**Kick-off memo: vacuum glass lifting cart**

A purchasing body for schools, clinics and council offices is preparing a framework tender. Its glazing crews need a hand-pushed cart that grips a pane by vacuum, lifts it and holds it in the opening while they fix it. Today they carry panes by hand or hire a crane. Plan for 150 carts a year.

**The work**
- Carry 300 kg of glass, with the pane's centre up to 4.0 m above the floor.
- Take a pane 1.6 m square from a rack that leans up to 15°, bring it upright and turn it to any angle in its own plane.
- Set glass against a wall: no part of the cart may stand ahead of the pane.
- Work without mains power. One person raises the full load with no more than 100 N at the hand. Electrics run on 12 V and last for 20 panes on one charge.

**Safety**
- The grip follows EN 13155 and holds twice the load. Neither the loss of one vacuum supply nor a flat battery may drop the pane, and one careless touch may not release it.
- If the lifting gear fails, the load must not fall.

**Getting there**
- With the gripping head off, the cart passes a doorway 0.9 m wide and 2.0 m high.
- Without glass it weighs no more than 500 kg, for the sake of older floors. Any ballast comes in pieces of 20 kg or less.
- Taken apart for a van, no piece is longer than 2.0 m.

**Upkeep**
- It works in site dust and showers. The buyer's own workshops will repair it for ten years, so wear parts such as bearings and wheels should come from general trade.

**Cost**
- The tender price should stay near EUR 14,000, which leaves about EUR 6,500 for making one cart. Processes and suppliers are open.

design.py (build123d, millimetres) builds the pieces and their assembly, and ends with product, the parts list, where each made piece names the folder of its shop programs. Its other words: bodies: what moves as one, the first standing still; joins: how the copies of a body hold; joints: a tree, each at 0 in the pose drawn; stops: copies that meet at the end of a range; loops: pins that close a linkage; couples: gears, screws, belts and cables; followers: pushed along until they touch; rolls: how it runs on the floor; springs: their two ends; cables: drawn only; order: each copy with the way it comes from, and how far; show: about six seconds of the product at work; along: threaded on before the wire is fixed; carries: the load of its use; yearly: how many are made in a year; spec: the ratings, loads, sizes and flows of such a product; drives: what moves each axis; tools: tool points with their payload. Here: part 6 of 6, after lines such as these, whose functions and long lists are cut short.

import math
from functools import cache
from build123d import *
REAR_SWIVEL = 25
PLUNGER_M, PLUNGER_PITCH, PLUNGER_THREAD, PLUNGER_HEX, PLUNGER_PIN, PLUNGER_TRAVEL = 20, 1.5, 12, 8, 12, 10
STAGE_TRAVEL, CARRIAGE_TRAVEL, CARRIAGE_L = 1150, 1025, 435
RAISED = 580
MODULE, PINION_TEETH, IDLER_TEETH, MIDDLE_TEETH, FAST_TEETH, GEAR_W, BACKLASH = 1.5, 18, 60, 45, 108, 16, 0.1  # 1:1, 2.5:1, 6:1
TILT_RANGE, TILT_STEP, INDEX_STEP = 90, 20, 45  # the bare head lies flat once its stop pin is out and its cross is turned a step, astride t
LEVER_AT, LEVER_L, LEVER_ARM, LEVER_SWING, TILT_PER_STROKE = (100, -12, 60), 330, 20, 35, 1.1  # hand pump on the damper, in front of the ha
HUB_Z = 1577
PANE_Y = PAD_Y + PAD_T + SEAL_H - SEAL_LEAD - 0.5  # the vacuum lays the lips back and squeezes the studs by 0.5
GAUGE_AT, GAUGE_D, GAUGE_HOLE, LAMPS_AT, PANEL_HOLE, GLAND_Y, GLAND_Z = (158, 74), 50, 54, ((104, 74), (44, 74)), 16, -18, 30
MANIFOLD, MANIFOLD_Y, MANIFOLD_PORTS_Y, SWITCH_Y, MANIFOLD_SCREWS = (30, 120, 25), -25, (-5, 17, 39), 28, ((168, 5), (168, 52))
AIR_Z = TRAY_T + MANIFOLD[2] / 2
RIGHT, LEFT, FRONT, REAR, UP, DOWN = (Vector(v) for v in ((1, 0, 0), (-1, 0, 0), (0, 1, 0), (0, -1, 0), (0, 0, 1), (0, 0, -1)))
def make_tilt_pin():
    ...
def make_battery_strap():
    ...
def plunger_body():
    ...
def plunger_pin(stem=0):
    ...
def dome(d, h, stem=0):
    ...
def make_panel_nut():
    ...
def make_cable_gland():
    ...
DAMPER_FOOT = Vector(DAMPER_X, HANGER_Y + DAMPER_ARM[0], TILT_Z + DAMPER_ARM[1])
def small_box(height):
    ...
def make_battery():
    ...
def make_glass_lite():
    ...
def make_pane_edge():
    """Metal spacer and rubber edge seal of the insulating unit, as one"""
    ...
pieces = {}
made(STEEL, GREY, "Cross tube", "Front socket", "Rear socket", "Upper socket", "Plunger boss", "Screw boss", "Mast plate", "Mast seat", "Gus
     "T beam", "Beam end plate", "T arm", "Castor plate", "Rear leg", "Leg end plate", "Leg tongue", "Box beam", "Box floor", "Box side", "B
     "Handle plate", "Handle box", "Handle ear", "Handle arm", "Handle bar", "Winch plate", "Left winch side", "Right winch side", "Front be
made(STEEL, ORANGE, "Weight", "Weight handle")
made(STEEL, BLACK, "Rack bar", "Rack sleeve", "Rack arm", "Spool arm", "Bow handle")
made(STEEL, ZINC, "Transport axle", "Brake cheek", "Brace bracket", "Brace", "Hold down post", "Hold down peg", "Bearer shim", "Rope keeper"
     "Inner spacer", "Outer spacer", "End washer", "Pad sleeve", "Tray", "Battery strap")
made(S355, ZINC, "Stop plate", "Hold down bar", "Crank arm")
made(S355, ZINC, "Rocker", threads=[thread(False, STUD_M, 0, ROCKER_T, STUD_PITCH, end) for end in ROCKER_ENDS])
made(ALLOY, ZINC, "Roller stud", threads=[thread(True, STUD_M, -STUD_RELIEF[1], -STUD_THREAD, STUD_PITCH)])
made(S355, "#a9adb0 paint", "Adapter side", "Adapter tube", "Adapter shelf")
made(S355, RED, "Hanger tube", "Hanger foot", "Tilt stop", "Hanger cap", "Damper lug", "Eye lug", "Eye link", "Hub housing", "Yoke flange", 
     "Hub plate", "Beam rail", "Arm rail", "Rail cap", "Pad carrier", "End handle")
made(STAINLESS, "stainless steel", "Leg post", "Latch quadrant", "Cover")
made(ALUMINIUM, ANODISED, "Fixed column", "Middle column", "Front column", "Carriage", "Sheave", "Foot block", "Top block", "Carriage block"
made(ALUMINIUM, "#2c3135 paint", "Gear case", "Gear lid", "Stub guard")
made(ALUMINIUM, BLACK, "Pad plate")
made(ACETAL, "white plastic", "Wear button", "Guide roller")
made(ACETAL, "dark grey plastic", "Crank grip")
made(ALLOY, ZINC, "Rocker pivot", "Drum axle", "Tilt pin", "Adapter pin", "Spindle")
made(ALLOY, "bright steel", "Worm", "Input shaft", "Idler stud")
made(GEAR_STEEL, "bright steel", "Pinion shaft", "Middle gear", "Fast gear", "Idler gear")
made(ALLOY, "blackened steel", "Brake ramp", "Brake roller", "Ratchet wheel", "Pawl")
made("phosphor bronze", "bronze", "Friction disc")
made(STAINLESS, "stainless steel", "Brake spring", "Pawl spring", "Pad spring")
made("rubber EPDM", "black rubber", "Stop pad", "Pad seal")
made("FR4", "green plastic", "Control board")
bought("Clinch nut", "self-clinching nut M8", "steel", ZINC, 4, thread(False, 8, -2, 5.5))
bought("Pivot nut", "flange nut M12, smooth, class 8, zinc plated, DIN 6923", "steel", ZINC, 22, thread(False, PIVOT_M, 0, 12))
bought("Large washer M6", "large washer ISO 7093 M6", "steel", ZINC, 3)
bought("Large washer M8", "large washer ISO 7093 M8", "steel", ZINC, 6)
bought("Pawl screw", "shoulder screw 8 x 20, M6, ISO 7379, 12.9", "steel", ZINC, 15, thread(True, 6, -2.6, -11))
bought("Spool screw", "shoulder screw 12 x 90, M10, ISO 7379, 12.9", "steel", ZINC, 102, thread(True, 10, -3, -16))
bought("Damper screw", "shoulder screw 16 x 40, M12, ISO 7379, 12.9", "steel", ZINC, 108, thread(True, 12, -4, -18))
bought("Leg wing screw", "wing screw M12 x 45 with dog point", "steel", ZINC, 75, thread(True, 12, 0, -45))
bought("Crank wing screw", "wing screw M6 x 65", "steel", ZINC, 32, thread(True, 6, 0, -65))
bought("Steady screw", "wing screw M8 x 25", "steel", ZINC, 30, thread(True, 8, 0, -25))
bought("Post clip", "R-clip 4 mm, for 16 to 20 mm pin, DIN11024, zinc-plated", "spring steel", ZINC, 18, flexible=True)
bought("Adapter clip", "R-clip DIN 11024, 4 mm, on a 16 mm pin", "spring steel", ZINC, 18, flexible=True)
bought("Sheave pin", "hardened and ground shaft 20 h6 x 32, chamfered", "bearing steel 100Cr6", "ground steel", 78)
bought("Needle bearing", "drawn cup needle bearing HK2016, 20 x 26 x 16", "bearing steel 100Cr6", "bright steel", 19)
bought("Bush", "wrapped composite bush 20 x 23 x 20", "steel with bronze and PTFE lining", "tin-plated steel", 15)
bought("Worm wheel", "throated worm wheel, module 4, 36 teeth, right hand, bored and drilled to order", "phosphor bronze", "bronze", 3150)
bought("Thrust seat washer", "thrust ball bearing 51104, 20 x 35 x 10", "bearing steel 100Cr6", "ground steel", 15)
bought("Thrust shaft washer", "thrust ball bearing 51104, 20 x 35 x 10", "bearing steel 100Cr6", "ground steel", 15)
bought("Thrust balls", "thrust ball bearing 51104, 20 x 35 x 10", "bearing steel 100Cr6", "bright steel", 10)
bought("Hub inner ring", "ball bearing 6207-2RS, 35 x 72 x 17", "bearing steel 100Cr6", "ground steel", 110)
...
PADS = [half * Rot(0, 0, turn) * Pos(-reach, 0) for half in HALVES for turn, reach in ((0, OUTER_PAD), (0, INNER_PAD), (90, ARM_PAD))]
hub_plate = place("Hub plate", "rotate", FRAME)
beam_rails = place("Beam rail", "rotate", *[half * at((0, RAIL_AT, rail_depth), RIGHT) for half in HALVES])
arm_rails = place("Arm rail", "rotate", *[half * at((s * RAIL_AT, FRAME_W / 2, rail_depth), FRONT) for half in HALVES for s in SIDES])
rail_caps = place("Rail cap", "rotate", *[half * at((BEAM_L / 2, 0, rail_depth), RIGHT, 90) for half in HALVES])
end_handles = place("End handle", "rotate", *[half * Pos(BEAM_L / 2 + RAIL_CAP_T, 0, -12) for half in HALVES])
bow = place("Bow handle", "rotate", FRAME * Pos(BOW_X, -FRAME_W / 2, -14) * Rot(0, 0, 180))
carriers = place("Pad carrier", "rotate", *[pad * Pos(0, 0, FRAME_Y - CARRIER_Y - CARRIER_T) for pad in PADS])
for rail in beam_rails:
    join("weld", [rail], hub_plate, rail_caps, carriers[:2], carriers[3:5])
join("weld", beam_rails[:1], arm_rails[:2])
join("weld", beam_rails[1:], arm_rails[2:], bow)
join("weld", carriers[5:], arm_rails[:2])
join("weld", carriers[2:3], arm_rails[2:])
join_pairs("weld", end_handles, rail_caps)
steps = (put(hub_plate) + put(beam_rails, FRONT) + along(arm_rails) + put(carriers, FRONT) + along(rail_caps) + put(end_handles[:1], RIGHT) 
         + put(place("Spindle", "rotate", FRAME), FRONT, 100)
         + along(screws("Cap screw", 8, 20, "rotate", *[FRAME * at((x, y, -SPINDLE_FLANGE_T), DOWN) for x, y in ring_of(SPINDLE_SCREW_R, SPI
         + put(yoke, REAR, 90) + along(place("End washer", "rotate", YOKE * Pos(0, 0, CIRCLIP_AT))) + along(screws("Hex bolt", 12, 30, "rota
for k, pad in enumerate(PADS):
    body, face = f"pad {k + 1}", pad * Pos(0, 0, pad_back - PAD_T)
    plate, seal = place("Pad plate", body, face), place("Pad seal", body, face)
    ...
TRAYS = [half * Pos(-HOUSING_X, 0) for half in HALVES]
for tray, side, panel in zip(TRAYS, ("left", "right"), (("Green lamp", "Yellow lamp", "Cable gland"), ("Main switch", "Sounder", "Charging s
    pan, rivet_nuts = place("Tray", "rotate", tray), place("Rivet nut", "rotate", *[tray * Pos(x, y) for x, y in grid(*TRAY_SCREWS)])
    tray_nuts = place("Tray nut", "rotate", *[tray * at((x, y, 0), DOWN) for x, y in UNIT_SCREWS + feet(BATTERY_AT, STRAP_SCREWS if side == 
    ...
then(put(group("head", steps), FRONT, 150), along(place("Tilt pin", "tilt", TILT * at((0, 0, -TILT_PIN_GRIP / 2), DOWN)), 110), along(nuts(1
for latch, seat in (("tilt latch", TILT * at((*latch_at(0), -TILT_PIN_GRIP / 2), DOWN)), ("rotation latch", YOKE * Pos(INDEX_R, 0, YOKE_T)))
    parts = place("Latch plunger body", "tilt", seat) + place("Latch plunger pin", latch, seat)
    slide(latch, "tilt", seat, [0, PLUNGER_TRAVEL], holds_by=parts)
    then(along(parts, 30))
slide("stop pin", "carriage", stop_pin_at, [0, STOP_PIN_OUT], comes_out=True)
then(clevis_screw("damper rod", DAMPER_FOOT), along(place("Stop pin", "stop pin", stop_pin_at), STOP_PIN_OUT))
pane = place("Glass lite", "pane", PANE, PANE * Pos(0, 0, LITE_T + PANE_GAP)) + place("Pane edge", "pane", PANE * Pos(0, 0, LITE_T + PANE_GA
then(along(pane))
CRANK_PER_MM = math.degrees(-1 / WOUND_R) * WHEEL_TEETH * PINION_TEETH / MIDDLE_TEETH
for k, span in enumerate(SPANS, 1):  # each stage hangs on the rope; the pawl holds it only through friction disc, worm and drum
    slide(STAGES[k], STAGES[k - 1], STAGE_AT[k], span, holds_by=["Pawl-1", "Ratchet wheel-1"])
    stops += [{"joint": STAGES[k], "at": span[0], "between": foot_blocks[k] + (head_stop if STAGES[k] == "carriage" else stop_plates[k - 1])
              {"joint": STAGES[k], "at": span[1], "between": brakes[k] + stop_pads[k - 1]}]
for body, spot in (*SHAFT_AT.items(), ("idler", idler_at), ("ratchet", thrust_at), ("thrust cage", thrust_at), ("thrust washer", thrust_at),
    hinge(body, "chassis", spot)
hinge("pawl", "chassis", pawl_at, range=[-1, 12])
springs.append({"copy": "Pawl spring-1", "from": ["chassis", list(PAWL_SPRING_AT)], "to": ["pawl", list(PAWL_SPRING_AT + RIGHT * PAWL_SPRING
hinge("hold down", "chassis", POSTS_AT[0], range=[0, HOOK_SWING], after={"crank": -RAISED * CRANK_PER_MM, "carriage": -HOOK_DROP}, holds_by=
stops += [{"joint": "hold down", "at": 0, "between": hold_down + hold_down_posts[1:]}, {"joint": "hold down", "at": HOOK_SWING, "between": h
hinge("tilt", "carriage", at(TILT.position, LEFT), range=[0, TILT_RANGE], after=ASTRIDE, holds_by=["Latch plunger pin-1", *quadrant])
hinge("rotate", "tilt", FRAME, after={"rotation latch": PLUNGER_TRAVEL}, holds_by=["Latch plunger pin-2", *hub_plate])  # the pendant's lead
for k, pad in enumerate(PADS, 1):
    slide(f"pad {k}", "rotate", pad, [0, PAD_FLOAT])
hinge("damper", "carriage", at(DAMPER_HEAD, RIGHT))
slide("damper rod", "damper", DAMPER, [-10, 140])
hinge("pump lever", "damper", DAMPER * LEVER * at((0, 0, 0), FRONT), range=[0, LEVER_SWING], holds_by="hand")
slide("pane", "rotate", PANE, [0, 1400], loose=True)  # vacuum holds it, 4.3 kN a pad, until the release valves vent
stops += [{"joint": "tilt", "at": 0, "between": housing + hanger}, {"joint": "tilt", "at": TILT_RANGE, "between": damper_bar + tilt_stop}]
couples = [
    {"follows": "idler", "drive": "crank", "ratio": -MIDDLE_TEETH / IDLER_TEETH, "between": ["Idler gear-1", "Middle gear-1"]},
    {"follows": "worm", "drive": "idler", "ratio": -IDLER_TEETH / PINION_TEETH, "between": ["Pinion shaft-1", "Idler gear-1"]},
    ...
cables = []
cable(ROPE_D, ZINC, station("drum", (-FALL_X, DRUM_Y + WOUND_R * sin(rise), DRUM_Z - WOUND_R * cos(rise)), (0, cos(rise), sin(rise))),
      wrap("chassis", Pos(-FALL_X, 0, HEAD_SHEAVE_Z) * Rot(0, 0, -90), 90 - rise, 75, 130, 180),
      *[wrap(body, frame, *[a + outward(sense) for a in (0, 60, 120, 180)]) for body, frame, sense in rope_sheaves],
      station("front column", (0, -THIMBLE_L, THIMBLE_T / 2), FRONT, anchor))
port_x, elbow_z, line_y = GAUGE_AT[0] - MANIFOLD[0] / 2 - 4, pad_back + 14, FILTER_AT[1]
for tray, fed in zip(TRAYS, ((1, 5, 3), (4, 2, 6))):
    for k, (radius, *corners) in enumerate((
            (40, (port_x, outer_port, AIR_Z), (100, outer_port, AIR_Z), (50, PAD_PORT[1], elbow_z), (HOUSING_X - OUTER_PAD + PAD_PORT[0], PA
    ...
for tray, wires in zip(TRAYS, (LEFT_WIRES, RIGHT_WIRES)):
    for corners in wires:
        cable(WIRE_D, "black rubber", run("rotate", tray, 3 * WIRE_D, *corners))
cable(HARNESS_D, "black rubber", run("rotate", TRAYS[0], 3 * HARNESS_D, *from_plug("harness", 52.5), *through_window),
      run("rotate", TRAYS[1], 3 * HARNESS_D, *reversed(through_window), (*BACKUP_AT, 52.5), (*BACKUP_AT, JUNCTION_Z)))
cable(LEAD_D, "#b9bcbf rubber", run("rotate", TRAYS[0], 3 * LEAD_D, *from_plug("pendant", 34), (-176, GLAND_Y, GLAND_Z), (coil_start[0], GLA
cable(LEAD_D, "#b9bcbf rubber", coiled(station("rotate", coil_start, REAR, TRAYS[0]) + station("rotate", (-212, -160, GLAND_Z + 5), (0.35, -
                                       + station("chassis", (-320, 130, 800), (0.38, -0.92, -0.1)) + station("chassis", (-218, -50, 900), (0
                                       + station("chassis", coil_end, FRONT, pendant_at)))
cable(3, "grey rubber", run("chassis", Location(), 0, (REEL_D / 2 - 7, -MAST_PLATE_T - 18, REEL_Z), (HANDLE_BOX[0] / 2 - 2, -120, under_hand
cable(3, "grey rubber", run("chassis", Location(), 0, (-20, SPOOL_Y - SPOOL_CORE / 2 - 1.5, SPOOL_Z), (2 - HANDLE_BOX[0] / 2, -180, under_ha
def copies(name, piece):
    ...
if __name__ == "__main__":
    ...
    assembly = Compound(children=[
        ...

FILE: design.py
        places["Green lamp"][0] * dome(20, 8, 26),  # Green lamp-1
        places["Yellow lamp"][0] * dome(20, 8, 26),  # Yellow lamp-1
        places["Cable gland"][0] * make_cable_gland(),  # Cable gland-1
        *copies("Panel nut", make_panel_nut()),  # Panel nut
        places["Battery"][0] * make_battery(),  # Battery-1
        places["Battery strap"][0] * make_battery_strap(),  # Battery strap-1
        places["Junction block"][0] * small_box(26),  # Junction block-1
        places["Main switch"][0] * dome(20, 8, 26),  # Main switch-1
        places["Sounder"][0] * dome(20, 8, 26),  # Sounder-1
        places["Charging socket"][0] * dome(22, 10, 20),  # Charging socket-1
        places["Tilt pin"][0] * make_tilt_pin(),  # Tilt pin-1
        *copies("Latch plunger body", plunger_body()),  # Latch plunger body
        *copies("Latch plunger pin", plunger_pin(stem=14)),  # Latch plunger pin
        *copies("Glass lite", make_glass_lite()),  # Glass lite
        places["Pane edge"][0] * make_pane_edge(),  # Pane edge-1
    ])


def lift(travel, up=True):
    """Cranks the front column up or down; the ratchet turns with the worm only on the way up."""
    return {"crank": travel * CRANK_PER_MM, "ratchet": (travel + RAISED) * up * CRANK_PER_MM * MIDDLE_TEETH / PINION_TEETH}


product = {
    "name": "Vacuum glass lifting cart",
    "yearly": 150,

    "pieces": pieces,
    "bodies": bodies,
    "joins": joins,
    "joints": joints,
    "stops": stops,
    "couples": couples,
    "loops": [{"between": ["damper rod", "tilt"], "at": list(DAMPER_FOOT), "axis": list(RIGHT)}],
    "followers": [{"joint": "pawl", "between": ["Pawl-1", "Ratchet wheel-1"], "toward": -1}],
    "springs": springs,
    "rolls": {"along": list(FRONT), "wheels": [[f"{hand} {end.lower()} castor wheel", f"{end} castor tyre-{k}"] for end in ("Front", "Rear") for k, hand in enumerate(HAND.values(), 1)]},
    # 12 V rail: battery 6 Ah, 7.5 A fuse in the junction block, main switch, eleven-core harness to the board's J1; 3.8 A at most. The charging socket lies behind the fuse.
    # 5 V rail: the board's regulator, 20 mA, fed through diodes by the 12 V rail or the 9 V alarm battery (J8).
    # Alarm battery: Q10 joins it only while a pane is held, so the parked cart draws nothing from it. It is measured under load (Q9) at each start and grip; a weak one sounds the alarm.
    # Left pump 1.5 A: Q1, J2. Right pump 1.5 A: Q2, harness.
    # Suction and release rails: 12 V through the 1.5 A fuse F2 and the pendant's button to its selector (J7), which must be held over for release. The processor reads both.
    # Release valves latch, and stay as they are without power. Suction windings, 0.35 A each: straight on their rail, J3 and harness.
    # Release windings, 0.35 A each: left Q7, J3; right Q3, harness; each needs its rail and its own processor pin, so no single fault can vent a circuit.
    # Vacuum switches: inputs, J4 and harness. Green and yellow lamp: Q4, J5 and Q5, J6. Sounder: Q6, harness.
    # No two plugs on the board share series and pin count, so the leads cannot be swapped.
    # Every axis is moved by hand, so there is no stop circuit; the main switch cuts pumps and valves.
    "cables": cables,
    "order": order,
    "drives": [],
    "tools": [{"on": "Hub plate-1", "at": [0, PANE_Y, HUB_Z], "payload_kg": 300}],
    "carries": [{"on": [f"Pad plate-{k + 1}" for k in range(len(PADS))], "newtons": 2940}],
    "show": [
        {"move": {**lift(30 - RAISED, up=False), "left rear castor": -REAR_SWIVEL, "right rear castor": -REAR_SWIVEL}, "seconds": 0.8},
        {"move": {**lift(-RAISED), "carriage": -50}, "seconds": 0.3},
        {"move": {**lift(30 - RAISED), "roll": -500, "carriage": 0}, "seconds": 0.7},
        {"move": {**lift(470), "rotation latch": PLUNGER_TRAVEL}, "seconds": 1.1},
        {"move": {"rotate": 90, "tilt latch": PLUNGER_TRAVEL}, "seconds": 0.9},
        {"move": {"tilt": TILT_STEP, "rotation latch": 0}, "seconds": 0.6},
        *[step for k in (1, 2) for step in ({"move": {"pump lever": LEVER_SWING}, "seconds": 0.2}, {"move": {"pump lever": 0, "tilt": TILT_STEP - k * TILT_PER_STROKE}, "seconds": 0.2})],
        {"move": {**lift(535), "third column": STAGE_TRAVEL}, "seconds": 0.9},
        {"move": {**lift(STAGE_TRAVEL - RAISED), "second column": 600}, "seconds": 0.6},
    ],
    "spec": {
        "grams": 375000,  # 315 kg for the lift, and an estimated 60 kg for the head
        "volts": 12,
        "flows": [{"of": "air", "bar": 0.7, "in": list(point(TRAYS[0], port_x, y, AIR_Z)), "out": list(point(TRAYS[0], GAUGE_AT[0], MANIFOLD_Y - 4, AIR_Z)), "bore": 5} for y in MANIFOLD_PORTS_Y],
    },
}
